**Hand-over after the visit to the chip packaging plant**

The customer moves magazines of lead frames between machines by hand, day and night. They want a self-driving vehicle with a collaborative robot arm on top, which fetches magazines, carries them and sets them down. We would build 40 a year.

**Load**
- It carries four magazines, each 80 × 250 × 138 mm and about 1 kg. Both long sides have a groove 4 mm high and 2.5 mm deep, 131 mm above the base.
- Station shelves are 800 to 1,100 mm above the floor. The arm must serve them up to 850 mm beyond the vehicle's front and sides.
- Each shelf has a printed position mark. Magazines must land within 1 mm.
- The tool face is ISO 9409-1-50-4-M6 and carries 10 kg, because other tools will follow.

**Site**
- With the arm folded: at most 750 mm wide, 1,050 mm long and 2,200 mm high, for doors and the lift.
- At most 250 kg on the raised floor, whose tiles differ by up to 5 mm across the vehicle's width.
- It drives at 1.2 m/s or more.
- People share the aisles. It must notice them on every side, stop, and also have a hand-operated stop.
- The arm is wiped down with damp cloths: IP54.

**Power**
- 48 V, four hours between charges at a mean of 400 W, with peaks of 1,200 W.
- The floor chargers raise two sprung contacts, 56 mm apart, against the underside of a parked vehicle. They give 15 A.

**Our side**
We are builders of special machines in small batches. We have no injection moulds or press tools, and two fitters assemble each vehicle.

## Design

**What a long arm does to a narrow vehicle**

The doors limit the width, while the shelves ask for reach. With 10 kg on the tool face and the arm stretched level, the load hangs 613 + 572 + 168 = 1,353 mm from the shoulder: 10 × 9.81 × 1.353 = 133 N m. Links, wrists and gripper bring this to an estimated 281 N m. That torque sizes the shoulder and tries to tip the vehicle. The second hard case is an uneven floor, where a driven wheel must not lose its grip.

**Where the arm stands**

An arm directly on a low base, 300 mm high, is lighter. But at a 1,100 mm shelf it would reach only about 330 mm beyond the side. So a cabinet lifts the deck to 915 mm, and also holds the arm's controller.

An arm in the middle would reach 844 mm beyond the front at that shelf, just short. I place it 290 mm ahead of the middle. The four nests then lie side by side at the rear, with battery and controller behind the middle as counterweight.

A 205 mm riser carries the arm. Without it, the underside of the turning shoulder would meet the top of the emergency stop button, 1,021 mm above the floor. With it, the shoulder passes 204 mm above.

**Six wheels on three points**

Two driven wheels at mid-length let the vehicle turn on the spot. Fixed rigidly among four castors, they would lose load on every high tile. Soft springs would cure that, but the arm would then sway.

Instead, each driven wheel shares a rocking carrier with a rear castor. Its pivot lies 140 mm behind the wheel and 160 mm ahead of the castor's swivel, so the wheel takes 47 to 59% of the pivot's load, whichever way the castor trails. Both front castors hang on one rocker beam with ±1.5° of travel: 190 × sin 1.5° = 5 mm at each castor, or 10 mm between them.

Three points are good for driving but poor for working. With the arm out sideways, the centre of mass moves an estimated 130 mm off the middle, where the support triangle reaches only some 90 mm. A spring-applied brake therefore locks the rocker whenever the wheels are braked. It has to hold an estimated 148 N m, and half as much again against tipping: 1.5 × 148 / 0.17 = 1,306 N. A brake of 1,000 N would hold only 170 N m, so I use one of 1,400 N: 1,400 × 0.17 = 238 N m.

Each 300 W gearmotor gives 18 N m. Accelerating 216 kg, which includes two magazines and 10 kg on the tool, at 0.5 m/s² takes 216 × 0.5 × 0.1 / 2 = 5.4 N m per wheel.

**One joint, three sizes**

Six axes let the gripper stay upright at any shelf. A planetary reducer with 3 arcminutes of play would move the tool by 1.2 mm at full stretch, more than the landing tolerance. I use strain wave reducers, whose hollow middle also passes the wires.

Rated torque is motor × ratio × an assumed efficiency of 0.7:
- Base and shoulder: 4 × 101 × 0.7 = 283 N m, rated at 280.
- Elbow: 1.9 × 101 × 0.7 = 134 N m, against an estimated 132, too close for an estimate.
- Wrists: 0.58 × 101 × 0.7 = 41 N m. The 10 kg asks 10 × 9.81 × 0.168 = 16 N m, before the gripper.

A pin that a spring lifts between four spokes on the motor shaft holds each joint without power. The spokes slip at 3.2 N m in the large size, or 323 N m at the joint, so a hard stop doesn't break the pin. The price is a sag of up to 90° / 101 = 0.9° before a spoke meets the pin, about 21 mm at the outstretched tool, or 35 mm with elbow and wrist 1. That can trap a hand, so the star needs more spokes; whether the pin still catches has to be tested. The 323 N m also leave little over the load's 281, and the elbow's 151 little over its 132, so with wear the arm could sink onto someone. The spokes must slip later; how much has to be worked out, as harder stops use up the tipping reserve.

**Catching a magazine**

Each finger has a 3 mm rib that enters the magazine's groove, so the load hangs on a ledge and not on friction. Open, the ribs clear the magazine by 8 mm on each side. A camera on the tool reads the shelf's mark and corrects the parking error. It does so with the gripper empty, because a held magazine blocks most of its view. On the deck, two stops and four guides form each nest, with 0.5 mm of play and a 4 mm lead-in.

**Making forty a year without moulds**

- The joint housings and the elbow are sand cast in A356 and then milled. One core forms each hollow.
- The arm's tubes, flanges and end rings are 6061, turned. The tubes are bonded and pinned to their end rings, which avoids welding heat.
- The chassis is laser-cut S355, with a folded steel tub welded below. 
- The cabinet has extruded aluminium posts and rails between routed plates, with thin stainless panels. This keeps the upper half light.
- The covers and joint caps are sintered in PA12, so their ribs and bosses need no tool.

Reducers, motors, bearings, castors, battery, scanners, controllers and gripper are bought.

**Wires through turning joints**

Power and bus run from board to board through the hollow shafts, where they twist. The camera's cable to wrist 2 runs outside the arm. It slides through a bell-mouthed bush behind the riser, and a loop in the cabinet pays out for the turns of base and shoulder. It can snag, and it is the first cable I expect to replace. It must be tried over the joints' full travel before release.

**Building and reaching in**

The joints are built and set on the bench. The chassis is welded, with its pivot lugs clamped to a gauge block. Then come rocker, wheels, battery, electronics and covers. The cabinet bolts to four load posts, the deck and riser follow, and the arm is joined from the foot outward. Panels and bumpers come last.

For service, thumb screws free the rear cover and the battery, which slides out by its handle. The base's covers come off with the cabinet in place. The teach pendant lifts out through a rear door.

**Check against the brief**

- Four magazines: met, in four nests of 81 × 251 mm.
- Reach of 850 mm: met in front, with 1,134 mm, and at the sides from the front to about 500 mm behind the arm's axis. Straight out to the side the arm reaches 954 mm at the highest shelf. Beside the rear corners it falls short, so the vehicle must park with the arm level with the shelf. Whether every station allows that must be asked.
- 10 kg: not yet shown. At the required reach the load's share falls to about 115 N m, and the shoulder's whole torque to at most 281 − 18 = 263 against 280; this and the elbow's must be worked out from weighed pieces. At full stretch the shoulder needs an estimated 281 N m against 280 rated and 330 peak, so it must not dwell there.
- Tool face: met, with four M6 threads on a 50 mm circle.
- Landing within 1 mm: to be tested.
- Folded size: met, at 664 mm wide over the bumpers (limit 750), about 920 long (1,050) and 1,970 high (2,200).
- Mass: met by estimate. I budgeted 180 kg; the pieces add up to about 206 kg, or 213 with the larger battery. Fully loaded it is 216 + 7 + 2 = 225, against 250.
- 5 mm floor: met, with 10 mm between the front castors.
- Speed: met, at 1.5 m/s against 1.2.
- People: two 270° scanners at opposite corners look all round, 200 mm above the floor, and the stop button is on the deck. Stopping distances are to be tested.
- IP54: gaskets, rubber bands and seals are provided; to be tested.
- Four hours: missed. The battery lasts 48 × 34 / 400 = 4.1 h only while it is new and runs down fully; with 70% usable it lasts 2.9 h. It must grow to 50 Ah: with 70% usable, 48 × 50 × 0.7 / 400 = 4.2 h, for about 7 kg and, at the same width and height, 310 × 16 / 34 = 146 mm more length. The rear scanner's cable and a bracket stand in that space, so the cables ahead of the battery have to be laid anew. Whether 70% stays usable is still to be checked. At 48 V the 30 A fuse passes the 25 A peak; the higher current from a low battery has to be worked out.
- Charging: met in pitch and current, with contacts 56 mm apart, rated 15 A. Whether the chargers reach 25 mm above the floor is a question for the customer.
- Day and night: not shown. Each charge takes at least 50 × 0.7 / 15 = 2.3 h, a pause the customer hasn't agreed to yet; the life of reducers and twisting wires is to be calculated.
- Two fitters: the hours are still to be planned.

Tipping is tightest at the side. The centre of mass stays an estimated 55 mm inside the wheels: 0.055 × 216 × 9.81 = 117 N m in reserve, against about 50 from the arm's motion. The braked wheels also resist little yaw, so the base joint is limited to 60°/s² at full reach, and the vehicle drives only with the arm folded.

**Brakes that could let the arm down, and a battery too small**

The changes to the joints' brakes and to the battery are not yet in the model that follows. Both hold up its release.

design.py (build123d, millimetres) builds the pieces and their assembly, and ends with product, the parts list, where each made piece names the folder of its shop programs. Its other words: bodies: what moves as one, the first standing still; joins: how the copies of a body hold; joints: a tree, each at 0 in the pose drawn; stops: copies that meet at the end of a range; couples: gears, screws, belts and cables; rolls: how it runs on the floor; springs: their two ends; order: each copy with the way it comes from, and how far; show: about six seconds of the product at work; along: threaded on before the wire is fixed; yearly: how many are made in a year; spec: the ratings, loads, sizes and flows of such a product; drives: what moves each axis; tools: tool points with their payload; harnesses: wires and cables with their ends, holds and runs, cut to length; tolerances: datums, sizes and fits that matter, by piece. Part 1 of 5:

FILE: design.py
"""Mobile manipulator: a six-axis collaborative arm on a cabinet, carried by an autonomous base."""
import functools
from math import acos, atan2, cos, degrees, hypot, radians, sin, sqrt, tan

from build123d import *


# ---- Screws: pitch, clearance hole, cap head, button head. All that go into metal are set with medium threadlocker
PITCH = {2: 0.4, 3: 0.5, 4: 0.7, 5: 0.8, 6: 1, 8: 1.25, 10: 1.5, 16: 2, 22: 1}
CLEAR = {3: 3.4, 4: 4.5, 5: 5.5, 6: 6.6, 8: 9, 10: 11}
CAP_HEAD = {3: 5.5, 4: 7, 5: 8.5, 6: 10, 8: 13, 10: 16}
BUTTON_HEAD = {3: 5.7, 4: 7.6, 5: 9.5, 6: 10.5}
NUT_FLATS = {3: 5.5, 5: 8}
SUNK_HEAD = 2.24  # ISO 10642, times the thread

SHOULDER_HEIGHT, UPPER_ARM, FOREARM = 181, 613, 572
BASE_TURN, ARM_LEAN, FOREARM_DIP = 11, 13, 31
ELBOW_FOLD = 90 + ARM_LEAN + FOREARM_DIP
ELBOW_LIMIT = 160
RATIO = 101  # flexspline held, circular spline driven

# ---- What all joints share
SEAM = 1  # running gap between a housing and the next port
WALL, RIM_WALL, CAP_WALL, CAP_TILT, CAP_BEAD = 5, 3.5, 2.5, 6, 3
GASKET_T, GASKET = 3, 2  # foam, free and as the cap squeezes it
BAND_T, BAND, BAND_GRIP = 3, 1.5, 2  # rubber, its groove, and how far it is under size
POST_ANGLE, RIB, LEAD_NOTCH, WIRE_NOTCH, SOCKET_NOTCH = 60, 9, 16, 16, 8
RING_SCREWS, OUTPUT_SCREWS, SLIDE_STEP = 12, 16, 1
PILOT, SPIGOT_PLAY, BEARING_GRIP, CAM_GRIP = 1.5, 0.08, 0.005, 0.016  # play and grip on the radius
FLOAT, PRELOAD = 1, 0.2  # room for the front bearing's wave washer; spring washers are drawn into what they press
SNAP_T, SNAP_GROOVE, SNAP_LAND, ROTOR_COLLAR = 1.2, 0.6, 1.2, 1.2  # the ring that shuts the rear bearing in, and the shaft's collar under it
BRAKE_ANGLE, BRAKE_STROKE, BRAKE_GAP, BRAKE_SLEEVE, BRAKE_COLLAR = 120, 2.5, 0.3, 6, 11
GUIDE_D, GUIDE_L, GUIDE_OUT = 4, 16, 8.5  # the hardened dowel on which the brake pin slides
SPRING_D, SPRING_WIRE, SPRING_COILS, SPRING_FITTED, SPRING_FREE = 3.6, 0.3, 5, 3.5, 8.5
SOLENOID_D, SOLENOID_H, SOLENOID_AIR = 15, 16, 0.5
STAR_T, STAR_SPOKES, SPOKE, CLUTCH_RING = 2, 4, (4, 2), 2  # a spoke's width at its root and tip
RING_T, RING_HUB, RING_FLAT, RING_FLAT_W, RING_ANGLE, HEAD_T, BOARD_T, PLATE_T = 3, 2.8, 0.3, 3, 198, 2.5, 1.6, 4
STEADY_W, STEADY_RIM, WIRE_GRIP_T = 4, 0.8, 2  # the flanged bearing at the wire tube's encoder end, and the rubber over it
BOARD_POST, PLATE_POST, POST_THREAD = 12, 10, 10
PLUG_ANGLES, PLUG_H, WIRE_ARCH = {"J1": -98, "J2": 32, "J3": -31}, 15, 9  # to the bore, the port and the motor
PEG_D, PEG_PITCH, PEG_OFFSET = 3, 16.04, 2.3  # of the Mega-Fit motor socket


class Joint:
    """The sizes of one joint module. Z runs from the output to the cap, X out of the side port."""

    def __init__(self, **sizes):
        self.__dict__.update(sizes)
        self.r = self.barrel / 2
        self.neck = self.barrel - 3
        self.groove = self.neck - 2 * BAND
        self.shoulder = -self.out - SEAM
        self.spigot_end = self.shoulder - self.band + 1
        self.face = -self.out + 2.5  # of the circular spline
        self.seat = self.face + self.spline_t + self.ring_t + self.brim_t
        self.partition = self.seat + 1 + self.seal[2]
        self.floor = self.seat + self.thread + 5
        self.stack = self.partition + 2 + self.winding
        self.can = self.stack + self.stack_l + self.winding + 2
        self.can_r = self.stator / 2 + 4
        self.race = self.can - PILOT + self.bearing[2]  # top of the rear bearing
        self.clutch = self.race + CLUTCH_RING + self.disc_fitted  # where the two disc springs meet
        self.star = self.clutch + self.disc_fitted
        self.top = self.star - BRAKE_STROKE - BRAKE_GAP  # of the rear flange
        self.motor_ring = self.star + STAR_T + self.clip[1]
        self.board = self.top + BOARD_POST
        self.output_ring = self.board + BOARD_T + HEAD_T + 0.5
        self.plate = self.board + BOARD_T + PLATE_POST
        self.cap_seat = self.plate + PLATE_T + self.cap_post
        self.pin_r = self.star_r + BRAKE_SLEEVE / 2 + 0.5
        self.ring_r = self.star_r - 6


# tube, tube_body: the wire tube's ends and middle; steady: its bearing's outside; bundle: the wires in it; motor_plug: radius and height;
# torque, amps: the motor's without end, in each phase; disc: DIN 2093 C; clip: DIN 471 shaft, thickness, groove and lug.
# The disc springs press with 1230, 750 and 300 N on faces with MoS2 paste (friction 0.1). The clutch ring is picked so that the star
# slips at 3.2, 1.5 and 0.5 N m on a torque gauge: 323, 151 and 50 N m at the joint, over what the load asks and about the drive's peak.
LARGE = Joint(name="Large", barrel=151, out=83, side=92, blend=14, band=14, spigot=136, pocket=112, seam_screws=12, screw=5, seam_l=12,
              rim=56, slant=17, crown=87, cap_round=12, cap_post=20,
              reducer=142, ring_pcd=132, spline=110, spline_pcd=100, teeth=82, spline_t=15, ring_t=23.5, brim_t=3.5, ring_l=35, output_l=30, thread=11, web=7,
              stator=98, stack_l=28, winding=6, air=74, rotor=51, bearing=(30, 42, 7), seal=(32, 45, 7), bore=22, tube=17, tube_body=20, tube_bore=14, steady=23, bundle=6.5,
              post_r=58, board_r=66, plug_r=50, motor_plug=(53, 30), torque=4, amps=16, star_r=32, star_hub=17, disc=(50, 25.4, 1.25), disc_fitted=2.15, clip=(25, 1.2, 23.9, 4.4))
MEDIUM = Joint(name="Medium", barrel=120, out=61, side=75, blend=11, band=12, spigot=105, pocket=87, seam_screws=10, screw=4, seam_l=12,
               rim=39, slant=22, crown=69, cap_round=10, cap_post=6,
               reducer=110, ring_pcd=102, spline=85, spline_pcd=77, teeth=64, spline_t=12, ring_t=19, brim_t=3, ring_l=30, output_l=25, thread=10.5, web=6,
               stator=85, stack_l=18, winding=5, air=63, rotor=40, bearing=(20, 32, 7), seal=(22, 32, 5), bore=15, tube=12, tube_body=14, tube_bore=9, steady=18, bundle=4.2,
               post_r=47, board_r=54, plug_r=40, motor_plug=(40, PLUG_H), torque=1.9, amps=12, star_r=24, star_hub=13, disc=(35.5, 18.3, 0.9), disc_fitted=1.4, clip=(18, 1.2, 17, 3.9))
SMALL = Joint(name="Small", barrel=90, out=60, side=59, blend=9, band=10, spigot=77, pocket=62, seam_screws=8, screw=3, seam_l=10,
              rim=33, slant=18, crown=57, cap_round=8, cap_post=6,
              reducer=80, ring_pcd=74, spline=60, spline_pcd=54, teeth=43, spline_t=7.5, ring_t=16, brim_t=3, ring_l=25, output_l=20, thread=8, web=5,
              stator=56, stack_l=14, winding=4, air=41, rotor=26, bearing=(17, 26, 5), seal=(18, 26, 5), bore=13, tube=10, tube_body=12, tube_bore=7, steady=15, bundle=4,
              post_r=33.5, board_r=39.5, plug_r=30, motor_plug=(30, PLUG_H), torque=0.58, amps=4, star_r=19, star_hub=11, disc=(31.5, 16.3, 0.8), disc_fitted=1.65, clip=(16, 1, 15.2, 3.7))
LONG_SIDE = 74  # the neck of wrist 2
ELBOW_LEG = 75
WRIST_SOCKET_ANGLE, WRIST_SOCKET_Z, WRIST_SOCKET_D, WRIST_SOCKET_L, WRIST_SOCKET_SEAT = 210, -8, 12, 10, (18, 1)  # M12 x 1, IEC 61076-2-101, on wrist 2
UPPER_TUBE, FORE_TUBE, TENON, LINK_PIN = (108, 4, 101), (85, 3, 80), 25, (4, 6)  # outside, wall, and the bored ends
SHOULDER_FLARE, ELBOW_FLARE, COLLAR = 26, 26, 5
UPPER_TUBE_L = UPPER_ARM - LARGE.side - MEDIUM.side - SHOULDER_FLARE - COLLAR
FORE_TUBE_L = FOREARM - ELBOW_LEG - SMALL.side - ELBOW_FLARE - COLLAR
FOOT_D, FOOT_RIM, FOOT_PCD, FOOT_HOLE, FOOT_POCKET, DOWEL, DOWEL_GRIP, DOWEL_DEPTH, DOWEL_SLOT = 190, 12, 170, 8.5, 26, 8, 0.03, 10, 10
FOOT_H = SHOULDER_HEIGHT + LARGE.shoulder
INLET_D, INLET_Z, INLET_ANGLE, ARM_CABLE = 16, 12, 155, 10

# ---- Tool flange to ISO 9409-1-50-4-M6, adapter and gripper
TOOL_L, TOOL_FACE, TOOL_PCD, TOOL_RECESS, TOOL_PIN, TOOL_STEP, TOOL_FLOOR = 56, 63, 50, 31.5, 6, 6.5, 41
SOCKET_Z, SOCKET_PITCH = -22, 1  # M8 x 1 circular connector, IEC 61076-2-104
SENSOR_D, SENSOR_H, SENSOR_PCD, SENSOR_HUB, SENSOR_HUB_PCD = 76.9, 6, 71, 50, 42
ADAPTER_D, ADAPTER_L, ADAPTER_WEB, ADAPTER_BORE, ADAPTER_PCD, ADAPTER_HOLES, ADAPTER_FLAT, ADAPTER_PLAY = 82, 56, 8, 62, 72, (67, 26), 3, 0.06
GRIPPER_H, GRIPPER_WEB, GRIPPER_SEAM, GRIPPER_FINS, FIN_PITCH = 96, 10, 0.8, 3, 5
# Height, width, length and corner radius: the motor's housing, the waist, and the jaws' guide
GRIPPER_SECTIONS = [(-36, 84, 84, 34), (-47, 73, 82, 28), (-58, 52, 78, 18), (-74, 50, 140, 8)]
GRIPPER_COVER, GRIPPER_COVER_Z, GRIPPER_COVER_SCREWS = (116, 14, 1), -85, (34, 4)  # on both sides of the guide; pitch and count
JAW_STROKE, JAW_AT, JAW_W, JAW_SLIDE = 20, 54, 32, 40
FINGER, FINGER_HOLES, FINGER_PAD, FINGER_SEAT, LINING = (40, 7, 95), 20, 2, 20, (86, 24, 2)
BLADE, FINGER_RIB, RIB_Z = (90, 35), (3, 4), -164  # the finger's wide end; its rib's height and reach, and where it lies under the gripper's top
BRACKET, BRACKET_T, BRACKET_Z, BRACKET_HOLES = (36, 46, 58), 4, -4, (19, 37)
TOOL_CAMERA, CAMERA_OUT, CAMERA_HOLES, LENS, RING_LIGHT = (42, 42, 44), 38, 22, (32, 22), (54, 14)  # the last two: diameter and length
STRAP_W, STRAP_T, TOOL_CABLE = 9, 1.5, 7
TUBE_CLIP, TUBE_CLIP_AT, TUBE_CLIP_ANGLE = (16, 30), 310, 4  # its pad, and its place on the upper arm

# ---- Base
BASE_W, BASE_L, BASE_R, BASE_H = 580, 800, 60, 300
SKIRT_Z, LOWER_Z, SLOT_Z, UPPER_Z, COVER_TOP = 45, 148, 194, 240, 298
SLOT_DEPTH, UPPER_INSET, COVER_WALL, COVER_GAP = 58, 4, 3, 0.5
WAIST_R, SLOT_FALL, BAND_LEAN, COVER_DRAFT = 6, 1, 0.6, 1  # the slot's faces and the bands lean a little, all round the base
END_COVER, SIDE_COVER = 102, 150  # half lengths
NOSE_Z, NOSE_HALF, NOSE_MOUTH, NOSE_DEPTH, NOSE_FACET, NOSE_SLOPE = 80, 68, 63, 52, 26, 0.2
CAMERA, CAMERA_Z, CAMERA_TOE, CAMERA_SINK = (20, 74, 16), 150, 27, 6  # each sees 58 degrees across: from straight ahead to the far side
LAMP, LAMP_X, LAMP_Z, LAMP_HOLES = (40, 20), 148, 261, 52
SCANNER_AT, SCANNER_D, SCANNER_H, SCANNER_POST = (238, -348), 76, 75, 65  # hung head down, it scans 200 above the floor
CASTOR_X, FRONT_CASTOR_Y, CASTOR_Y = 190, -338, 300  # the swivels; trailing, the front wheels touch ahead of the arm's axis
CASTOR_D, CASTOR_W, CASTOR_H, CASTOR_TRAIL = 125, 34, 150, 38
CASTOR_PLATE, CASTOR_HOLES = (85, 100, 5), (60, 80)
# The chassis
SERVICE_X, SERVICE_Z, SERVICE_D, SERVICE_L = 45, 266, 22, 30  # main switch and charging socket, in the rear cover
CHASSIS, CHASSIS_Z = (456, 672, 8), 172
BAY_Z = CHASSIS_Z + CHASSIS[2]
TUB_W, TUB_L, TUB_T, TUB_Z, TUB_WINDOW, TUB_ACCESS = 298, 340, 4, 28, 100, 18
CONTACTS, CONTACTS_Y, PAD_D, PAD_PITCH, CONTACT_HOLES = (96, 50, 20), -125, 24, 56, 30  # charging contacts, through the tub's floor
TRACK, WHEEL_D, WHEEL_W, AXLE_D, KEY = 445, 200, 45, 20, (6, 28)
MOTOR_D, MOTOR_L, MOTOR_PILOT, MOTOR_PCD = 80, 165, 50, 66
PIVOT_Y, PIVOT_Z, PIVOT_D, HUB_D, HUB_L, BUSH_D, BUSH_L, BUSH_RIM, BOGIE_T = 140, 72, 20, 36, 40, 24, 16, 2, 8
CHEEK_LOW, CHEEK_TOP, CHEEK_FRONT, ARM_FRONT, ARM_TIP, ARM_FLARE, ARM_T = 48, 160.5, -50, 120, 24, 30, 10
SHAFT_D, SHAFT_SHOULDER = 25, 153  # the cross shaft's turned shoulders stand clear of the tub and its welds
HUB_X = SHAFT_SHOULDER + BUSH_RIM + 0.2
CHEEK_X = HUB_X + HUB_L - BOGIE_T
PIVOT_END = HUB_X + HUB_L + BUSH_RIM + 0.2
AXLE_SHOULDER = (TRACK - WHEEL_W) / 2 - CHEEK_X
ROCKER_BACK, ROCKER_Z, ROCKER_W, ROCKER_R, ROCKER_SWING, ROCKER_ACCESS = -222, 147, 85, 10, 1.5, 24  # the beam that carries both front castors
ROCKER_TOP, ROCKER_STEPS, ROCKER_ROOT, BUSH_LEAD = 19, ((25, -19), (112, -3)), 3, 0.5  # from its pivot: the top; half length and underside of boss and bar
LUG, LUG_TAB, FRONT_LUG_T, REAR_LUG_T, LUG_PLAY = (50, 20, 10), (30, 7), 10, 20, 0.25  # width, depth under the pivot, corner; play at tab and bush
ROCKER_PIN_L, ROCKER_PIN_HEAD, ROCKER_PIN_THREAD, ROCKER_PIN_NECK, ROCKER_PIN_KEY = 100, (30, 14), (16, 22), (13.2, 4.8), (10, 8.8)  # ISO 7379
CALIPER_X, CALIPER_TOP, CALIPER, CALIPER_JAW, CALIPER_PAD = 170, -5, (64, 50, 98), 10, (24, 2, 56)  # the rocker's brake
CALIPER_FOOT, CALIPER_HOLES, CALIPER_THREAD, CALIPER_SLOT = (14, 22), 48, 16, 40
BRAKE_BLADE, BRAKE_BLADE_HEAD, BRAKE_BLADE_HOLES = (30, 4, 116), 40, 18
LOAD_POINTS, STAYS, LOAD_POST_D, TOP_T = (260, 560), 250, 32, 6
LOAD_POST_L = BASE_H - TOP_T - BAY_Z
BATTERY, BATTERY_Y, BATTERY_LUG, TRAY_T, TRAY_H, TRAY_WALL = (196, 310, 100), 120, 24, 2, 25, (110, 56)
DOCK, DOCK_NOSE, DOCK_HOLES, DOCK_Z, DOCK_GAP = (76, 28, 20), (44, 18, 18), 62, 34, 4
POWER_BOARD, POWER_BOARD_HOLES, POWER_BOARD_Y, POWER_BOARD_POST = (170, 76), (158, 64), -270, 6
POWER_SOCKETS = {"J1": (0, 26), "J2": (52, 26), "J3": (-52, 26), "J4": (-72, -8), "J5": (72, -8), "J6": (-62, -28),
                 "J7": (-44, -28), "J8": (44, -28), "J9": (62, -28)}  # battery, wheels, cabinet, computer, safety, router, lamps
EAR, EAR_T = 14, 3  # the mounting ears of bought boxes
BAY_X, BAY_Y = 160, 105
COMPUTER, WHEEL_CONTROLLER, SAFETY_CONTROLLER, ROUTER = (130, 64, 42), (130, 64, 30), (120, 64, 36), (100, 64, 26)
CHASSIS_HOLES, CHASSIS_HOLE_D = {"motors": (122, -205), "cameras": (-62, -205)}, 32
LADDER, LADDER_T, RUNG_Z, RUNG_PITCH, RUNGS = (24, 110, 14), 1.5, 42, 13, 5  # the brackets that cables are tied to
LADDERS = [(-152, 0, 90), (152, 0, -90), (-168, 268, 135), (160, 270, -90), (168, -268, -45), (-105, -218, -45), (90, -212, 45), (-100, -322, 90), (100, -322, -90),
           (40, -125, 0)]
HUNG_LADDER = (-82, -198)  # one hangs under the chassis, and holds the cameras' leads clear of the rocker

# ---- Cabinet and deck
FLOOR_T, DECK_T, DECK_Z, DECK_LIP = 15, 15, 915, 5
CABINET_Z = BASE_H + FLOOR_T
POST, POST_R, POST_WALL, POST_PORT, POST_LUG = 60, 57, 3, 9, 15
POST_L = DECK_Z - DECK_T - CABINET_Z
END_RAIL, SIDE_RAIL = BASE_W - 2 * POST, BASE_L - 2 * POST
SILL, SILL_GROOVE, HEADER, RAIL_FLANGE, RAIL_SCREW_IN = (30, 42), 5, (30, 100), 6, 18
PANEL_T, PANEL_IN, PANEL_GAP, PANEL_TOP, PANEL_SCREW_Z, PANEL_SCREW_IN = 1.5, 4, 2, 834, 815, 30
PANEL_Z, HEADER_Z = CABINET_Z + SILL[1] - SILL_GROOVE, DECK_Z - DECK_T - HEADER[1]
BUMPER_W, BUMPER_H, BUMPER_R, BUMPER_END = 42, 58, 10, 225
RISER_Y, RISER_D, RISER_BORE, RISER_H, RISER_PCD = -290, 195, 160, 205, 176
RISER_PLATE, RISER_PLATE_T, RISER_BOLTS, RISER_FLANGE_T, RISER_OPENING = 198, 12, 172, 18, 120
RISER_TUBE_L = RISER_H - RISER_PLATE_T - RISER_FLANGE_T
NEST_X, NEST_Y = (-205, -80, 80, 205), 250
MAGAZINE, MAGAZINE_SLOTS, LIFT_STEP = (80, 250, 138), 12, 60
GRIP_GROOVE, GRIP_GROOVE_Z = (4, 2.5), 131  # along both sides of a magazine
NEST_STOP, NEST_GUIDE = (44, 14, 8), (36, 4, 6)  # length, and the depths of the outer step and of the lip
NEST_H, NEST_STEP, NEST_LEDGE, NEST_R, NEST_PLAY = 38, 29, (16, 6), 2, 0.5  # the ledge's depth and height
NEST_LEAD, NEST_SLOPE = 4, 30  # the lead-in's width, and its angle from upright
NEST_NOTCH, NEST_HOLES, NEST_WEB, GUIDE_PITCH = 12, 28, 23, 164
STOP_BOX, STOP_BOX_AT, STOP_BASE_H, STOP_X, RESET_X, STOP_STROKE = (118, 72, 64), (-194, -346), 26, -18, 27, 4
STOP_GLANDS, GLAND_L, STOP_CABLE = ((-20, 14), (4, 38)), 13, 6
PORT_AT, PORT_D, RUBBER_OVER = (228, -250), 35, 1.03  # rubber bushes are larger than their holes
BUSHES = {"arm": (-222, -200), "stop a": (-105, -165), "stop b": (-135, -165)}
FAIRLEAD_AT, FAIRLEAD_D, FAIRLEAD_BORE, FAIRLEAD_RIM = (-52, -152), 50, 24, (68, 17)  # the tool cable slides through it, behind the riser
WINDOW, WINDOW_Y = (400, 150), -108
CLIP_AT, CLIP_TURN, CLIP_W, CLIP_T, CLIP_REACH = (-110, -240), 30, 10, 1.2, 12  # under the deck
CONTROL_BOX, CONTROL_BOX_Y = (475, 268, 423), 130
BACKPLATE, BACKPLATE_Y, BACKPLATE_T, DIN_Z, DIN_L = (300, 300, 40), -332, 3, 200, 260
PENDANT, HOLDER, HOLDER_Y, HOLDER_T = (300, 50, 230), (306, 55, 38), 335, 2
PENDANT_BAY, PENDANT_BAY_R, PENDANT_BAY_Z = (340, 260), 20, 505  # the opening in the rear panel through which it is lifted out
DOOR_LAP, DOOR_LIP, DOOR_GAP, TRIM_W = 6, 30, 1.5, 5  # over the opening's edge, the same at the catch, and off the panel, where the edge trim lies
HINGE, HINGE_BARREL, HINGE_PIN, HINGE_SPLIT, HINGE_HOLES, HINGE_PITCH, HINGE_OPEN = (40, 40, 5), 11, 5, 25, 25, 160, 183
HINGE_X, HINGE_PAD = -PENDANT_BAY[0] / 2 - DOOR_LAP, DOOR_GAP + PANEL_T
CATCH_X, CATCH_D, CATCH_L, KNOB_X, KNOB = PENDANT_BAY[0] / 2 + 20, 10, 12, PENDANT_BAY[0] / 2 - 15, (20, 20)
FAN, FAN_HOLES, FAN_Z, GUARD_WIRE = (120, 25), 105, 720, 1.6
VENT, VENT_PITCH, VENTS = (90, 6), 10, 10

UP = (Align.CENTER, Align.CENTER, Align.MIN)
DOWN = (Align.CENTER, Align.CENTER, Align.MAX)
FLIP = Rot(180, 0, 0)
X, Y, Z = Vector(1, 0, 0), Vector(0, 1, 0), Vector(0, 0, 1)


# ================================================================ Sketches, patterns and holes

def frame(origin, z, x):
    return Plane(origin, x_dir=x, z_dir=z).location


def eased(corners):
    """The outline through corners (u, v) or (u, v, chamfer)."""
    points = []
    for before, corner, after in zip(corners[-1:] + corners, corners, corners[1:] + corners[:1]):
        here = Vector(corner[:2])
        cuts = [here + (Vector(other[:2]) - here).normalized() * corner[2] for other in (before, after)] if corner[2:] else [here]
        points += [(p.X, p.Y) for p in cuts]
    return points


def outline(corners, plane=Plane.XZ):
    with BuildSketch(plane) as sketch:
        with BuildLine():
            Polyline(eased(corners), close=True)
        make_face()
    return sketch.sketch


def ring_section(bore, outer, z0, z1, *edge):
    return [(bore / 2, z0, *edge), (outer / 2, z0, *edge), (outer / 2, z1, *edge), (bore / 2, z1, *edge)]


def circle_of(pcd, count, z, start=0, down=False):
    """Places on a bolt circle; each one's Z points out of the face."""
    return [Rot(0, 0, start + 360 * k / count) * Pos(pcd / 2, 0, z) * (FLIP if down else Pos()) for k in range(count)]


def grid_of(dx, dy, z, down=False):
    return [Pos(x, y, z) * (FLIP if down else Pos()) for x in sorted({-dx / 2, dx / 2}) for y in sorted({-dy / 2, dy / 2})]


def seam_places(j, d):
    """The radial screws of a seam, on diameter d, below the port's end face."""
    return [p * Rot(0, 90, 0) for p in circle_of(d, j.seam_screws, -j.band / 2, 180 / j.seam_screws)]


def on(place, places):
    return [place * p for p in places]


def drill(places, d, depth):
    with Locations(*places):
        Cylinder(d / 2, depth, align=DOWN, mode=Mode.SUBTRACT)


def tap(places, d, depth):
    """A blind thread, with the tap drill two pitches deeper."""
    drill(places, d, depth)
    drill(places, d - PITCH[d], depth + 2 * PITCH[d])


def countersink(places, d, depth):
    drill(places, CLEAR[d], depth)
    with Locations(*[p * Pos(0, 0, 0.2) for p in places]):
        Cone(d / 2, SUNK_HEAD * d / 2 + 0.2, (SUNK_HEAD - 1) * d / 2 + 0.2, align=DOWN, mode=Mode.SUBTRACT)


def block(x0, x1, y0, y1, z0, z1, mode=Mode.ADD):
    with Locations(((x0 + x1) / 2, (y0 + y1) / 2, (z0 + z1) / 2)):
        Box(abs(x1 - x0), abs(y1 - y0), abs(z1 - z0), mode=mode)


def make_turned(section):
    with BuildPart() as piece:
        revolve(outline(section), Axis.Z)
    return piece.part


def make_ring(*sizes):
    return make_turned(ring_section(*sizes))


# ================================================================ The sockets of bought units

TERMINAL = "pluggable 3.81 {}".format
SOCKET_RIM = 1
PLUGS = {"XT60": (15.5, 8.2, 8), "MR30": (11.7, 5.5, 6), "RJ45": (11.7, 6.6, 13), "USB-A": (12.5, 5, 12), "Micro-Fit 2x4": (12.9, 6.9, 6),
         "JST XH 2": (7.3, 5.7, 5), "JST EH 8": (22, 3.8, 4.5), "JST GH 4": (6.2, 4.2, 3), "JST GH 8": (11.2, 4.2, 3), "M12 8": (12, 9), "M23 6": (23, 12),
         **{TERMINAL(pins): (3.81 * pins + 0.8, 11, 6) for pins in (2, 3, 4, 6, 8)}}


def on_top(height, sockets):
    return {name: (kind, Pos(x, y, height) * Rot(0, 0, 90)) for name, (kind, x, y) in sockets.items()}


def on_front(depth, sockets):
    return {name: (kind, frame((x, -depth / 2, z), -Y, X)) for name, (kind, x, z) in sockets.items()}


SOCKETS = {
    "Computer": on_top(COMPUTER[2], {"supply": (TERMINAL(2), -52, 18), "scanner": ("RJ45", -50, -16), "left camera": ("USB-A", -30, 14), "right camera": ("USB-A", -16, 14),
                                     "bus": (TERMINAL(3), 4, -16), "network": ("RJ45", 30, 0)}),
    "Wheel controller": on_top(WHEEL_CONTROLLER[2], {"supply": ("XT60", -54, 18), "right motor": ("MR30", -42, -18), "right encoder": ("Micro-Fit 2x4", -26, -18), "left motor": ("MR30", -30, 6),
                                                     "left encoder": ("Micro-Fit 2x4", -14, 6), "bus": (TERMINAL(3), 10, 6), "stop": (TERMINAL(8), 40, 0),
                                                     "rocker brake": ("JST XH 2", -56, -6)}),
    "Safety controller": on_top(SAFETY_CONTROLLER[2], {"supply": (TERMINAL(2), -46, 22), "wheels": (TERMINAL(8), -42, -6), "front scanner": (TERMINAL(8), -20, 10),
                                                       "arm": (TERMINAL(8), 2, -10), "stop": (TERMINAL(6), 24, -14), "rear scanner": (TERMINAL(8), 46, 10)}),
    "Router": on_top(ROUTER[2], {"supply": (TERMINAL(2), -36, -20), "computer": ("RJ45", -12, -12), "arm": ("RJ45", -12, 16), "scanner": ("RJ45", 32, 12)}),
    "Control box": on_front(CONTROL_BOX[1], {"arm": ("M23 6", -200, 320), "camera": ("RJ45", 90, 360), "stop": (TERMINAL(4), -135, 240), "safeguard": (TERMINAL(8), 170, 100),
                                             "network": ("RJ45", -185, 100), "supply": ("XT60", 30, 70)})
    | on_top(CONTROL_BOX[2], {"pendant": ("M12 8", 190, 80), "fan": ("JST XH 2", 140, 110)}),
    "Battery": {"charge": ("XT60", frame((-40, BATTERY[1] / 2, 35), Y, X)), "switch": ("JST XH 2", frame((40, BATTERY[1] / 2, 35), Y, X))},
    "Battery dock": {"charge": ("XT60", Pos(-18, 0, DOCK[2]))},
    "Lamp": {"supply": ("JST XH 2", Pos(0, 0, -9) * FLIP)},
    "Force sensor": {"chain": ("JST EH 8", Pos(-3, 0, SENSOR_H)), "tool": ("JST GH 8", Pos(0, 16, SENSOR_H)), "camera": ("JST GH 4", Pos(13.5, 0, SENSOR_H) * Rot(0, 0, 90))},
}


def add_sockets(unit):
    for kind, place in SOCKETS.get(unit, {}).values():
        *size, depth = PLUGS[kind]
        insert = [(-4.5, depth, Mode.ADD)] if kind in ("XT60", "M12 8", "M23 6") else []
        with Locations(place * Pos(0, 0, SOCKET_RIM)):
            for more, height, mode in [(2.4, SOCKET_RIM, Mode.ADD), (0.2, depth, Mode.SUBTRACT), *insert]:
                if len(size) == 1:
                    Cylinder((size[0] + more) / 2, height, align=DOWN, mode=mode)
                else:
                    Box(size[0] + more, size[1] + more, height, align=DOWN, mode=mode)


# ================================================================ Joint modules: made pieces

def port(side):
    """The end face of a side port, Z outward."""
    return frame((side, 0, 0), X, Y)


def rim_plane(j, lift=0):
    """The slanted face on which the cap sits."""
    return Plane(Pos(0, 0, j.rim) * Rot(0, -j.slant, 0)).offset(lift)


def post_places(j, z):
    return circle_of(2 * j.post_r, 3, z, POST_ANGLE)


def ring_places(j, z):
    return circle_of(j.ring_pcd, RING_SCREWS, z, 180 / RING_SCREWS, down=True)


def output_places(j, z):
    return circle_of(j.spline_pcd, OUTPUT_SCREWS, z, down=True)


def brake_place(j, z):
    return Rot(0, 0, BRAKE_ANGLE) * Pos(j.pin_r, 0, z)


@functools.cache
def housing_skin(j):
    """Barrel and neck with the blend between them, longer than the housing at all three ends."""
    with BuildPart() as skin:
        Cylinder(j.r, 3.2 * j.r, rotation=(0, 0, 180))
        with BuildSketch(Plane.YZ.rotated((90, 0, 0))):
            Circle(j.neck / 2)
        extrude(amount=2 * j.r)
        fillet(skin.edges().filter_by(GeomType.BSPLINE), j.blend)
    return skin.part


@functools.cache
def housing_room(j, side):
    """The cored room round the motor's can, and the way from it into the neck."""
    with BuildPart() as way:
        with BuildSketch(Plane.YZ.offset(0.68 * j.r)):
            Circle(j.neck / 2 - WALL)
        extrude(amount=side - j.band - 0.68 * j.r)
        with Locations((0, 0, j.floor)):
            Cylinder(j.r - 0.5, j.barrel, align=DOWN, mode=Mode.SUBTRACT)
        Cylinder(j.can_r + 3, 2 * j.barrel, mode=Mode.SUBTRACT)
    with BuildPart() as room:
        revolve(outline([(j.can_r, j.floor, 2), (j.r - WALL, j.floor), (j.r - WALL, j.barrel), (j.can_r, j.barrel)]), Axis.Z)
        add(way.part)
        with Locations(*post_places(j, j.can)):
            Box(j.r, RIB, j.r, align=DOWN, mode=Mode.SUBTRACT)
    return room.part


def housing_bores(j):
    """Seats of slide ring, reducer, seal and stator, and the room for the boards."""
    relief, pocket = j.ring_pcd / 2 - j.screw - 1, j.stator / 2 - 1
    mouth, step = j.reducer / 2 + SLIDE_STEP, j.face + PILOT + 0.3
    return [(0, -j.out), (mouth + 0.4, -j.out), (mouth, -j.out + 0.4), (mouth, step), (j.reducer / 2, step), (j.reducer / 2, j.seat), (relief, j.seat), (relief, j.seat + 1),
            (j.seal[1] / 2, j.seat + 1), (j.seal[1] / 2, j.partition), (pocket, j.partition), (pocket, j.stack),
            (j.stator / 2 + 0.025, j.stack), (j.stator / 2 + 0.025, j.can), (j.r - RIM_WALL, j.can), (j.r - RIM_WALL, j.barrel), (0, j.barrel)]


def cut_port(j, place):
    """Bore with its lead-in, groove for the band, and the countersunk screws under it."""
    with Locations(place):
        add(make_turned([(0, 0), (j.spigot / 2 + 0.4, 0), (j.spigot / 2, -0.4), (j.spigot / 2, -j.band - 0.5), (0, -j.band - 0.5)]), mode=Mode.SUBTRACT)
        add(make_ring(j.groove, j.barrel + 30, -j.band, 1), mode=Mode.SUBTRACT)
    countersink(on(place, seam_places(j, j.groove)), j.screw, WALL + 2)


WRIST_SOCKET = Rot(0, 0, WRIST_SOCKET_ANGLE) * Pos(SMALL.r - WRIST_SOCKET_SEAT[1], 0, WRIST_SOCKET_Z) * Rot(0, 90, 0)


def make_housing(j, side, socket=False):
    with BuildPart() as housing:
        add(housing_skin(j))
        split(bisect_by=Plane.XY.offset(-j.out), keep=Keep.TOP)
        split(bisect_by=Plane.YZ.offset(side), keep=Keep.BOTTOM)
        split(bisect_by=rim_plane(j), keep=Keep.BOTTOM)
        add(housing_room(j, side), mode=Mode.SUBTRACT)
        revolve(outline(housing_bores(j)), Axis.Z, mode=Mode.SUBTRACT)
        block(0, j.can_r + 1, -LEAD_NOTCH / 2, LEAD_NOTCH / 2, j.stack + j.stack_l - 1, j.can, Mode.SUBTRACT)
        cut_port(j, port(side))
        tap(ring_places(j, j.seat), j.screw, j.thread)
        tap(post_places(j, j.can), 3, POST_THREAD)
        if socket:
            drill([WRIST_SOCKET * FLIP], *WRIST_SOCKET_SEAT)
            drill([WRIST_SOCKET], WRIST_SOCKET_D, WALL + 1)
    return housing.part


def cap_body(j, inset):
    """A tapered drum with a rounded, slightly domed crown, sheared so that it rises toward the port."""
    low, edge, top = j.rim - j.r * tan(radians(j.slant)), j.r - 4 - inset, j.crown - inset
    with BuildPart() as body:
        with BuildSketch(Plane.XZ) as section:
            with BuildLine():
                Polyline((0, top), (0, low), (inset + 0.6 - j.r, low), (-edge, top - j.r / 20))
                TangentArc((0, top), (-edge, top - j.r / 20), tangent=(-1, 0))
            make_face()
            fillet(section.vertices().sort_by_distance((-edge, top, 0))[0], j.cap_round - inset)
        revolve(axis=Axis.Z)
    return body.part.transform_geometry(Matrix([[1, 0, 0, 0], [0, 1, 0, 0], [tan(radians(CAP_TILT)), 0, 1, 0]]))


def make_cap(j):
    with BuildPart() as room:
        add(cap_body(j, CAP_WALL))
        with Locations(*[p * Pos(8, 0, 0) for p in post_places(j, j.cap_seat)]):
            Box(16, 10, j.r, align=UP, mode=Mode.SUBTRACT)
        with Locations(*post_places(j, j.cap_seat)):
            Cylinder(5.5, j.r, align=UP, mode=Mode.SUBTRACT)
    with BuildPart() as cap:
        Cylinder(j.r, j.barrel, align=UP)
        split(bisect_by=rim_plane(j, GASKET + CAP_BEAD), keep=Keep.BOTTOM)
        add(cap_body(j, 0))
        split(bisect_by=rim_plane(j, GASKET), keep=Keep.TOP)
        add(room.part, mode=Mode.SUBTRACT)
        drill(post_places(j, j.cap_seat + 3 + j.r), 7.6, j.r)
        drill(post_places(j, j.cap_seat + 3), CLEAR[3], 3)
    return cap.part


def make_gasket(j):
    stretch = 1 / cos(radians(j.slant))
    with BuildPart() as gasket:
        with BuildSketch():
            Ellipse(j.r * stretch, j.r)
            Ellipse((j.r - RIM_WALL) * stretch, j.r - RIM_WALL, mode=Mode.SUBTRACT)
        extrude(amount=GASKET_T)
    return gasket.part


def make_band(j):
    """Drawn at its free size; stretched on, it is as wide as the barrel"""
    return make_ring(j.groove - BAND_GRIP, j.groove - BAND_GRIP + 2 * BAND_T, -j.band, 0)


def output_flange_section(j):
    _, outer, width = j.bearing
    step, collar, back = j.reducer / 2 - 2.5, j.reducer / 2 + SLIDE_STEP - 0.5, j.face - width - FLOAT
    return [(j.tube / 2, j.spigot_end, 0.3), (j.spigot / 2 - SPIGOT_PLAY, j.spigot_end, 0.8), (j.spigot / 2 - SPIGOT_PLAY, j.shoulder), (collar, j.shoulder), (collar, j.shoulder + 2),
            (step, j.shoulder + 2), (step, j.face + PILOT, 0.4), (j.spline / 2 + 0.02, j.face + PILOT, 0.4), (j.spline / 2 + 0.02, j.face),
            (outer / 2 + BEARING_GRIP, j.face, 0.4), (outer / 2 + BEARING_GRIP, back), (j.tube / 2, back, 0.3)]


def make_output_flange(j):
    with BuildPart() as flange:
        revolve(outline(output_flange_section(j)), Axis.Z)
        add(make_ring(j.bearing[1] + 8, j.pocket, j.spigot_end, j.face - j.web), mode=Mode.SUBTRACT)
        drill(output_places(j, j.face - j.web), CLEAR[j.screw], j.web)
        drill(on(Pos(0, 0, j.shoulder), seam_places(j, j.spigot)), j.screw, (j.spigot - j.pocket) / 2 + 1)
    return flange.part


def slide_ring_section(j):
    """The PTFE ring that wipes the running seam, shut in between the flange's collar and a step of the housing."""
    return ring_section(j.reducer - 5.08, j.reducer + 2 * SLIDE_STEP - 0.1, j.shoulder + 2, j.face + PILOT, 0.3)


def ground_seats(j):
    """Radius and ends of the seats of the front bearing, of wave generator and seal, and of the rear bearing."""
    journal = j.bearing[0] / 2 + BEARING_GRIP
    return [(journal, j.face - j.bearing[2], j.face), (j.seal[0] / 2 + CAM_GRIP, j.face, j.partition + 2), (journal, j.can - PILOT, j.race - 0.3)]


def motor_shaft_section(j, stock=0):
    """The rotor and the encoder ring are bonded. The clutch's springs also clamp the rear bearing against its shoulder."""
    (journal, front, _), (land, _, land_end), (_, rear, rear_end) = [(r + stock, *ends) for r, *ends in ground_seats(j)]
    rotor, neck, tail, stack_top, end = j.rotor / 2 - 0.015, j.bearing[0] / 2 + 1, j.clip[0] / 2 - 0.015, j.stack + j.stack_l, j.motor_ring + RING_T
    return [(j.bore / 2, front, 0.3), (journal, front, 0.4 + stock), (journal, j.face), (land, j.face, 0.2 + stock), (land, land_end),
            (rotor, land_end, 0.5), (rotor, stack_top), (rotor + 2, stack_top), (rotor + 2, stack_top + ROTOR_COLLAR, 0.3), (neck, stack_top + ROTOR_COLLAR),
            (neck, rear), (journal, rear), (journal, rear_end), (tail, rear_end), (tail, end, 0.3), (j.bore / 2, end, 0.2)]


def make_motor_shaft(j):
    d, t, groove, _ = j.clip
    with BuildPart() as shaft:
        revolve(outline(motor_shaft_section(j)), Axis.Z)
        add(make_ring(groove, d, j.motor_ring - t - 0.1, j.motor_ring), mode=Mode.SUBTRACT)
    return shaft.part


def wire_tube_section(j):
    """Pressed into the output flange (H7/s6) up to one shoulder; the output encoder's ring stands on the other, under the bearing."""
    bore, seat, body, journal = j.tube_bore / 2, j.tube / 2 + CAM_GRIP, j.tube_body / 2, j.tube / 2 - BEARING_GRIP
    back, end = j.face - j.bearing[2] - FLOAT, j.plate + STEADY_W - STEADY_RIM
    return [(bore, j.spigot_end, 0.4), (seat, j.spigot_end, 0.3), (seat, back), (body, back), (body, j.output_ring), (journal, j.output_ring), (journal, end, 0.3), (bore, end, 0.4)]


def make_wire_tube(j):
    """Turns with the output and shields the wires from the motor shaft; the flat clocks the encoder ring."""
    with BuildPart() as tube:
        revolve(outline(wire_tube_section(j)), Axis.Z)
        with Locations(ring_screw(j, -4)):
            Box(RING_FLAT_W, j.tube, 1, align=UP, mode=Mode.SUBTRACT)
    return tube.part


def snap_groove(j):
    """Diameter, bottom and top."""
    return j.bearing[1] + 2 * SNAP_GROOVE, j.can - PILOT - SNAP_T - 0.1, j.can - PILOT


def rear_flange_section(j):
    """The fixed bearing lies between a lip and a snap ring; the clutch turns in the recess above."""
    seat, low, boss, recess = j.bearing[1] / 2 - BEARING_GRIP, j.can - PILOT, snap_groove(j)[1] - SNAP_LAND, j.disc[0] / 2 + 1
    return [(seat, boss, 0.3), (seat + 4, boss, 0.3), (seat + 4, low), (j.stator / 2, low, 0.4), (j.stator / 2, j.can), (j.post_r + 5, j.can, 0.3), (j.post_r + 5, j.top, 0.3),
            (recess, j.top), (recess, j.race + PILOT), (seat - 1.5, j.race + PILOT, 0.3), (seat - 1.5, j.race), (seat, j.race)]


def wire_notch(j):
    with BuildSketch() as notch:
        with Locations((j.can_r + j.r / 2, 0)):
            RectangleRounded(j.r, WIRE_NOTCH, 4.5)
    return notch.sketch


def lead_notches(j):
    """In the wrists, flange and board also let the camera socket's leads pass."""
    return circle_of(2 * j.board_r + 2, int(j is SMALL), j.plate, WRIST_SOCKET_ANGLE)


def make_rear_flange(j):
    with BuildPart() as flange:
        revolve(outline(rear_flange_section(j)), Axis.Z)
        extrude(wire_notch(j), amount=j.barrel, both=True, mode=Mode.SUBTRACT)
        for place in lead_notches(j):
            drill([place], SOCKET_NOTCH, j.r)
        drill(post_places(j, j.top), CLEAR[3], j.r)
        add(make_ring(j.bearing[0], *snap_groove(j)), mode=Mode.SUBTRACT)
        drill([brake_place(j, j.top)], GUIDE_D - DOWEL_GRIP, j.r)
    return flange.part


def make_brake_star(j):
    """A light hub with tapered spokes, which spring as they strike the pin at full speed (0.07 J at most)."""
    root, tip = (w / 2 for w in SPOKE)
    spoke = outline([(j.star_hub - 1, -root), (j.star_r, -tip, 0.4), (j.star_r, tip, 0.4), (j.star_hub - 1, root)], Plane.XY)
    with BuildPart() as star:
        with BuildSketch() as shape:
            Circle(j.star_hub)
            with PolarLocations(0, STAR_SPOKES, BRAKE_ANGLE + 180 / STAR_SPOKES):
                add(spoke)
            flanks = shape.edges().filter_by(GeomType.LINE)
            fillet([v for v in flanks.vertices() if hypot(v.X, v.Y) < j.star_hub + 0.1], 1.5)
            Circle(j.clip[0] / 2 + 0.1, mode=Mode.SUBTRACT)
        extrude(amount=STAR_T)
    return star.part


def make_joint_board(j):
    with BuildPart() as board:
        with BuildSketch():
            Circle(j.board_r)
            for place in lead_notches(j):
                with Locations((place.position.X, place.position.Y)):
                    Circle(SOCKET_NOTCH / 2, mode=Mode.SUBTRACT)
            Circle(j.tube_body / 2 + 1, mode=Mode.SUBTRACT)
            add(wire_notch(j), mode=Mode.SUBTRACT)
        extrude(amount=BOARD_T)
        drill(post_places(j, BOARD_T), 3.2, BOARD_T)
        drill([brake_place(j, BOARD_T)], BRAKE_COLLAR + 0.6, BOARD_T)
        if j is LARGE:
            plug = (X * j.motor_plug[0]).rotate(Axis.Z, PLUG_ANGLES["J3"])
            drill(on(Pos(plug - Y * PEG_OFFSET), grid_of(PEG_PITCH, 0, BOARD_T)), PEG_D, BOARD_T)
    return board.part


def make_cover_plate(j):
    """Its bearing centres it on the wire tube before the standoffs are drawn tight."""
    with BuildPart() as plate:
        with BuildSketch():
            Circle(j.plug_r - 9)
            with PolarLocations(j.post_r / 2, 3, POST_ANGLE):
                SlotCenterToCenter(j.post_r, 8)
            Circle(j.steady / 2 - BEARING_GRIP, mode=Mode.SUBTRACT)
            with PolarLocations(j.pin_r + j.r / 2, 1, BRAKE_ANGLE):
                SlotCenterToCenter(j.r, SOLENOID_D + 2, mode=Mode.SUBTRACT)
        extrude(amount=PLATE_T)
        drill(post_places(j, PLATE_T), CLEAR[3], PLATE_T)
    return plate.part


def make_wire_grip(j):
    """Holds the wires on the axis, clear of the tube's mouth, and keeps their twist from the plug."""
    return make_ring(j.bundle, j.steady + 10, 0, WIRE_GRIP_T)


# ================================================================ Joint modules: bought pieces

def make_circular_spline(j):
    """With the inner ring of the crossed roller bearing."""
    with BuildPart() as spline:
        low, mid, high = j.face, j.face + j.spline_t, j.seat - j.brim_t - 1
        race = (mid + high) / 2 + 1
        revolve(outline([(j.teeth / 2 + 0.1, low), (j.spline / 2, low, 0.4), (j.spline / 2, race - 3), (j.spline / 2 + 2.5, race), (j.spline / 2, race + 3), (j.spline / 2, high),
                         (j.teeth / 2 + 1.5, high), (j.teeth / 2 + 1.5, mid), (j.teeth / 2 + 0.1, mid)]), Axis.Z)
        drill(output_places(j, low), CLEAR[j.screw], j.spline_t)
        drill(output_places(j, mid), j.screw, 10)
    return spline.part


def make_output_bearing(j):
    """The outer ring of the crossed roller bearing."""
    with BuildPart() as ring:
        low, high, r = j.face + j.spline_t + 1, j.seat - j.brim_t, j.spline / 2 + 0.05
        race = (low + high) / 2
        revolve(outline([(r, low), (j.reducer / 2 - 0.02, low, 0.5), (j.reducer / 2 - 0.02, high), (r, high), (r, race + 3), (r + 2.5, race), (r, race - 3)]), Axis.Z)
        drill(ring_places(j, low), CLEAR[j.screw], j.ring_t)
    return ring.part

def make_flexspline(j):
    with BuildPart() as hat:
        r, brim, low = j.teeth / 2, j.ring_pcd / 2 - j.screw - 1, j.seat - j.brim_t
        revolve(outline([(r - 1, j.face + 1), (r, j.face + 1), (r, j.seat - 1), (brim, j.seat - 1), (brim, low), (j.reducer / 2 - 0.02, low),
                         (j.reducer / 2 - 0.02, j.seat, 0.5), (r - 1, j.seat)]), Axis.Z)
        drill(ring_places(j, low), CLEAR[j.screw], j.brim_t)
    return hat.part


def make_wave_generator(j):
    return make_ring(j.seal[0], j.teeth - 2.2, j.face + 1, j.face + j.spline_t, 0.4)


def make_stator(j):
    r, low, high = j.air / 2, j.stack, j.stack + j.stack_l
    coil = j.stator / 2 - 2
    return make_turned([(r, low), (r + 1, low), (r + 1, low - j.winding, 1), (coil, low - j.winding, 1), (coil, low), (j.stator / 2, low, 0.3),
                        (j.stator / 2, high), (coil, high), (coil, high + j.winding, 1), (r + 1, high + j.winding, 1), (r + 1, high), (r, high)])


def make_rotor(j):
    return make_ring(j.rotor, j.air - 1.2, j.stack, j.stack + j.stack_l, 0.3)


def make_bearing_ring(sizes, inner, rim=0):
    bore, outer, width = sizes
    r, side = (bore + outer) / 4 + (-0.02 if inner else 0.02), (bore if inner else outer) / 2
    foot = [(side, rim), (side + rim, rim), (side + rim, 0)] if rim else [(side, 0, 0.3)]
    return make_turned([*foot, (r, 0), (r, width / 2 - 1), (r + 0.8, width / 2), (r, width / 2 + 1), (r, width), (side, width, 0.3)])


def make_steady_ring(j, inner):
    return make_bearing_ring((j.tube, j.steady, STEADY_W), inner, 0 if inner else STEADY_RIM)


def make_snap_ring(j):
    d, low, _ = snap_groove(j)
    with BuildPart() as ring:
        add(make_ring(d - 4, d, low + 0.05, low + 0.05 + SNAP_T))
        block(0, d, -3, 3, low, j.can, Mode.SUBTRACT)
    return ring.part


def make_wave_washer(j):
    top = j.face - j.bearing[2]
    return make_ring(j.bearing[1] - 4.5, j.bearing[1] - 0.5, top - FLOAT, top + PRELOAD)


def make_disc_spring(j):
    """Two stand rim to rim; their inner edges bear on the clutch ring, and press the star's hub against the circlip."""
    (outer, inner, t), top = j.disc, j.disc_fitted + PRELOAD
    return make_turned([(inner / 2, top - t), (outer / 2 - 0.5, 0), (outer / 2, 0), (outer / 2, t), (inner / 2, top)])


def make_circlip(j):
    _, t, groove, lug = j.clip
    with BuildPart() as clip:
        with BuildSketch(Plane.XY.offset(j.motor_ring - t)):
            with Locations((0, 0.14 * lug)):
                Circle(groove / 2 + 0.55 * lug)
            with Locations((0, -groove / 2 - 0.35 * lug)), GridLocations(1.8 * lug, 1, 2, 1):
                Circle(lug / 2)
                Circle(0.9, mode=Mode.SUBTRACT)
            Circle(groove / 2, mode=Mode.SUBTRACT)
            Rectangle(lug, groove, align=(Align.CENTER, Align.MAX), mode=Mode.SUBTRACT)
        extrude(amount=t)
    return clip.part


def ring_screw(j, out=0):
    """The outer end of the set screw that bears on the wire tube's flat."""
    return Pos(j.tube / 2 - RING_FLAT + 4 + out, 0, j.output_ring + RING_T + 1.2) * Rot(0, 90, 0)


def make_output_ring(j):
    """Held by a set screw, so that it comes off for a change of the board below."""
    with BuildPart() as ring:
        add(make_ring(j.tube + 0.04, 2 * j.ring_r, j.output_ring, j.output_ring + RING_T))
        add(make_ring(j.tube + 0.04, j.tube + 9 - 2 * RING_FLAT, j.output_ring, j.output_ring + RING_T + RING_HUB))
        drill([ring_screw(j, 0.5)], 2, 5)
    return ring.part


def make_read_head():
    with BuildPart() as head:
        Box(5, 9, HEAD_T, align=UP)
    return head.part


def make_solenoid():
    """It has air all round the pin, so it only pushes, and takes no side load."""
    sleeve, stem, armature, top = BRAKE_SLEEVE / 2 + SOLENOID_AIR, 1.5 + SOLENOID_AIR, 3 + SOLENOID_AIR, 10 + BRAKE_STROKE
    return make_turned([(sleeve, 0), (SOLENOID_D / 2, 0), (SOLENOID_D / 2, SOLENOID_H, 0.5), (0, SOLENOID_H), (0, top), (armature, top), (armature, 4), (stem, 4), (stem, 3), (sleeve, 3)])


def make_brake_pin():
    """Drawn released, from the top of the board: armature, stem, and a sleeve on the guide dowel, whose collar catches the star."""
    bore, sleeve, flange = GUIDE_D / 2 + 0.03, BRAKE_SLEEVE / 2, -BOARD_T - BOARD_POST
    low, roof = flange + BRAKE_GAP, flange + GUIDE_OUT + SPRING_FITTED
    return make_turned([(0, roof), (bore, roof), (bore, low, 0.3), (BRAKE_COLLAR / 2, low), (BRAKE_COLLAR / 2, low + STAR_T), (sleeve, low + STAR_T), (sleeve, 0), (1.5, 0),
                        (1.5, 4), (3, 4), (3, 10), (0, 10)])


# ================================================================ Links, foot and tool

def elbow_bend(d):
    bend = ELBOW_LEG - MEDIUM.band
    with BuildPart() as body:
        with BuildSketch(Plane.XY.offset(bend)):
            Circle(d / 2)
        revolve(axis=Axis((bend, 0, bend), -Y), revolution_arc=90)
    return body.part


ELBOW_PORTS = [Pos(0, 0, ELBOW_LEG), port(ELBOW_LEG)]


def make_elbow():
    j = MEDIUM
    with BuildPart() as elbow:
        add(elbow_bend(j.neck))
        add(elbow_bend(j.neck - 2 * WALL), mode=Mode.SUBTRACT)
        for place in ELBOW_PORTS:
            with Locations(place):
                add(make_turned([(j.spigot / 2, -j.band), (j.groove / 2, -j.band), (j.groove / 2, 0), (j.spigot / 2, 0, 0.4)]))
            countersink(on(place, seam_places(j, j.groove)), j.screw, WALL + 2)
    return elbow.part


def tube_end_section(j, tube, flare):
    """A spigot for the port, a flare down to the tube, and a tenon that is bonded into it."""
    tenon, end = tube[2] / 2 - 0.1, 1 - j.band
    return [(j.pocket / 2, end, 0.5), (j.spigot / 2 - SPIGOT_PLAY, end, 0.8), (j.spigot / 2 - SPIGOT_PLAY, 0), (j.neck / 2, 0), (j.neck / 2, 3), (tube[0] / 2, flare), (tenon, flare),
            (tenon, flare + TENON, 0.8), (tenon - 3, flare + TENON, 0.5), (tenon - 3, flare), (j.pocket / 2, 0)]


def link_pins(tube, *heights):
    """The cross pins that clock a link's end rings to each other."""
    return [frame((tube[0] / 2, 0, z), X, Y) for z in heights]


def make_tube_end(j, tube, flare):
    with BuildPart() as end:
        revolve(outline(tube_end_section(j, tube, flare)), Axis.Z)
        drill(seam_places(j, j.spigot), j.screw, (j.spigot - j.pocket) / 2 + 1)
        drill(link_pins(tube, flare + TENON / 2), LINK_PIN[0] + DOWEL_GRIP, 10)
    return end.part


def tube_section(tube, length):
    r, bore, seat, deep = tube[0] / 2, tube[0] / 2 - tube[1], tube[2] / 2, TENON + 1
    return [(seat, 0, 0.4), (r, 0), (r, length), (seat, length, 0.4), (seat, length - deep), (bore, length - deep), (bore, deep), (seat, deep)]


def make_tube(tube, length):
    with BuildPart() as piece:
        revolve(outline(tube_section(tube, length)), Axis.Z)
        drill(link_pins(tube, TENON / 2, length - TENON / 2), LINK_PIN[0] - DOWEL_GRIP, 10)
    return piece.part


FOOT_SECTION = [(LARGE.spigot / 2, 0, 0.5), (FOOT_D / 2, 0, 0.5), (FOOT_D / 2, FOOT_RIM), (LARGE.neck / 2, FOOT_H - LARGE.band), (LARGE.groove / 2, FOOT_H - LARGE.band),
                (LARGE.groove / 2, FOOT_H), (LARGE.spigot / 2, FOOT_H, 0.4)]
INLET = Rot(0, 0, INLET_ANGLE) * Pos(FOOT_D / 2, 0, INLET_Z) * Rot(0, 90, 0)


def foot_pockets():
    with BuildSketch(Plane.XY.offset(FOOT_RIM + 1)) as pockets:
        with PolarLocations(LARGE.neck / 2 + 1.5 + FOOT_POCKET * 0.75, 4, 45):
            RectangleRounded(FOOT_POCKET * 1.5, FOOT_POCKET, 11)
    return pockets.sketch


def foot_slot():
    """One dowel stands in a hole, the other in this slot."""
    with BuildSketch() as slot, Locations((0, -FOOT_PCD / 2)):
        SlotOverall(DOWEL_SLOT, DOWEL + DOWEL_GRIP, rotation=90)
    return slot.sketch


def make_foot():
    with BuildPart() as foot:
        revolve(outline(FOOT_SECTION), Axis.Z)
        extrude(foot_pockets(), amount=FOOT_H, mode=Mode.SUBTRACT)
        drill(circle_of(FOOT_PCD, 4, FOOT_RIM + 1, 45), FOOT_HOLE, FOOT_H)
        drill(circle_of(FOOT_PCD, 1, 0, 90, down=True), DOWEL + DOWEL_GRIP, DOWEL_DEPTH)
        extrude(foot_slot(), amount=DOWEL_DEPTH, mode=Mode.SUBTRACT)
        drill([INLET], INLET_D, 30)
        countersink(on(Pos(0, 0, FOOT_H), seam_places(LARGE, LARGE.groove)), LARGE.screw, WALL + 2)
    return foot.part


TOOL_HOUSING_SECTION = [(TOOL_FACE / 2 + 0.5, TOOL_STEP - TOOL_L, 0.3), (SMALL.r, TOOL_STEP - TOOL_L, 2), (SMALL.r, -SMALL.band, 0.5), (SMALL.groove / 2, -SMALL.band),
                        (SMALL.groove / 2, 0), (SMALL.spigot / 2, 0, 0.4), (SMALL.spigot / 2, -TOOL_FLOOR), (TOOL_FACE / 2 + 0.5, -TOOL_FLOOR, 0.3)]
TOOL_SECTION = [(0, 6 - TOOL_L), (TOOL_RECESS / 2, 6 - TOOL_L), (TOOL_RECESS / 2, -TOOL_L, 0.5), (TOOL_FACE / 2, -TOOL_L, 0.8), (TOOL_FACE / 2, -TOOL_FLOOR - 0.5, 0.3),
                (SENSOR_HUB / 2 - 0.02, -TOOL_FLOOR - 0.5), (SENSOR_HUB / 2 - 0.02, 1 - TOOL_FLOOR, 0.3), (0, 1 - TOOL_FLOOR)]
TOOL_SOCKETS = [Rot(0, 0, angle) * Pos(SMALL.r, 0, SOCKET_Z) * Rot(0, 90, 0) for angle in (90, 0)]  # for the gripper and for the camera


def sensor_rim(z):
    return circle_of(SENSOR_PCD, 8, z, 22.5)


def sensor_hub(z):
    return circle_of(SENSOR_HUB_PCD, 6, z)


def make_tool_housing():
    with BuildPart() as housing:
        revolve(outline(TOOL_HOUSING_SECTION), Axis.Z)
        tap(sensor_rim(-TOOL_FLOOR), 3, 5.5)
        drill(TOOL_SOCKETS, 8, 8)
        countersink(seam_places(SMALL, SMALL.groove), SMALL.screw, WALL)
    return housing.part


def make_tool_flange():
    """It hangs on the force sensor's hub alone, and stands clear of the housing."""
    with BuildPart() as flange:
        revolve(outline(TOOL_SECTION), Axis.Z)
        tap(circle_of(TOOL_PCD, 4, -TOOL_L, 45, down=True), 6, 10)
        drill(circle_of(TOOL_PCD, 1, -TOOL_L, 90, down=True), TOOL_PIN, 8)
        tap(sensor_hub(1 - TOOL_FLOOR), 4, 8.5)
    return flange.part


def make_force_sensor():
    with BuildPart() as sensor:
        Cylinder(SENSOR_D / 2, SENSOR_H, align=UP)
        drill([FLIP], SENSOR_HUB, 1)
        drill(sensor_rim(SENSOR_H), CLEAR[3], SENSOR_H)
        drill(sensor_hub(SENSOR_H), CLEAR[4], SENSOR_H)
        add_sockets("Force sensor")
    return sensor.part


def make_tool_socket():
    return make_turned([(0, -7), (4, -7), (4, 0), (5, 0), (5, 2), (4, 2), (4, 9, 0.4), (2.8, 9), (2.8, 5), (0, 5)])


def make_wrist_socket():
    r, mouth = WRIST_SOCKET_D / 2, WRIST_SOCKET_L
    with BuildPart() as socket:
        add(make_nut(WRIST_SOCKET_D, 15, 3))
        revolve(outline([(0, -4.5), (r, -4.5, 0.4), (r, mouth, 0.4), (r - 1.5, mouth), (r - 1.5, mouth - 6), (0, mouth - 6)]), Axis.Z)
    return socket.part


ADAPTER_SECTION = [(15, -ADAPTER_WEB, 0.5), (ADAPTER_BORE / 2, -ADAPTER_WEB), (ADAPTER_BORE / 2, -ADAPTER_L, 0.5), (ADAPTER_D / 2, -ADAPTER_L, 0.5), (ADAPTER_D / 2, 3, 1),
                   ((TOOL_FACE + ADAPTER_PLAY) / 2, 3, 0.5), ((TOOL_FACE + ADAPTER_PLAY) / 2, 0), (15, 0, 0.5)]
ADAPTER_PINS = circle_of(TOOL_PCD, 1, 0, 90) + circle_of(ADAPTER_PCD, 1, -ADAPTER_L, 90, down=True)
GRIPPER_SCREWS = grid_of(*ADAPTER_HOLES, -GRIPPER_WEB, down=True)
BRACKET_SEAT = frame((ADAPTER_D / 2 - ADAPTER_FLAT, 0, BRACKET_Z), -Z, Y)


def bracket_screws(out):
    return [frame((0, out, z), Y, X) for z in BRACKET_HOLES]


def make_tool_adapter():
    """A cup: its bore takes the gripper's spigot, a dowel clocks it at each end, and the flat carries the camera's bracket."""
    with BuildPart() as adapter:
        revolve(outline(ADAPTER_SECTION), Axis.Z)
        split(bisect_by=Plane.YZ.offset(ADAPTER_D / 2 - ADAPTER_FLAT), keep=Keep.BOTTOM)
        drill(circle_of(TOOL_PCD, 4, 0, 45), CLEAR[6], ADAPTER_WEB)
        drill(ADAPTER_PINS, TOOL_PIN - DOWEL_GRIP, ADAPTER_WEB)
        tap(grid_of(*ADAPTER_HOLES, -ADAPTER_L, down=True), 5, 12)
        drill(on(BRACKET_SEAT, bracket_screws(0)), 5, (ADAPTER_D - ADAPTER_BORE) / 2)
    return adapter.part


GRIPPER_GLAND = frame((0, GRIPPER_SECTIONS[0][2] / 2 + 8, -20), X, Y)


def gripper_section(z, w, length, r):
    with BuildSketch(Plane.XY.offset(z)) as section:
        RectangleRounded(w, length, r)
    return section.sketch


def gripper_groove(section, z, width):
    _, w, length, r = section
    with BuildPart() as groove:
        with BuildSketch(Plane.XY.offset(z)):
            Rectangle(2 * w, 2 * length)
            RectangleRounded(w - 2 * width, length - 2 * width, r - width, mode=Mode.SUBTRACT)
        extrude(amount=-width)
    return groove.part
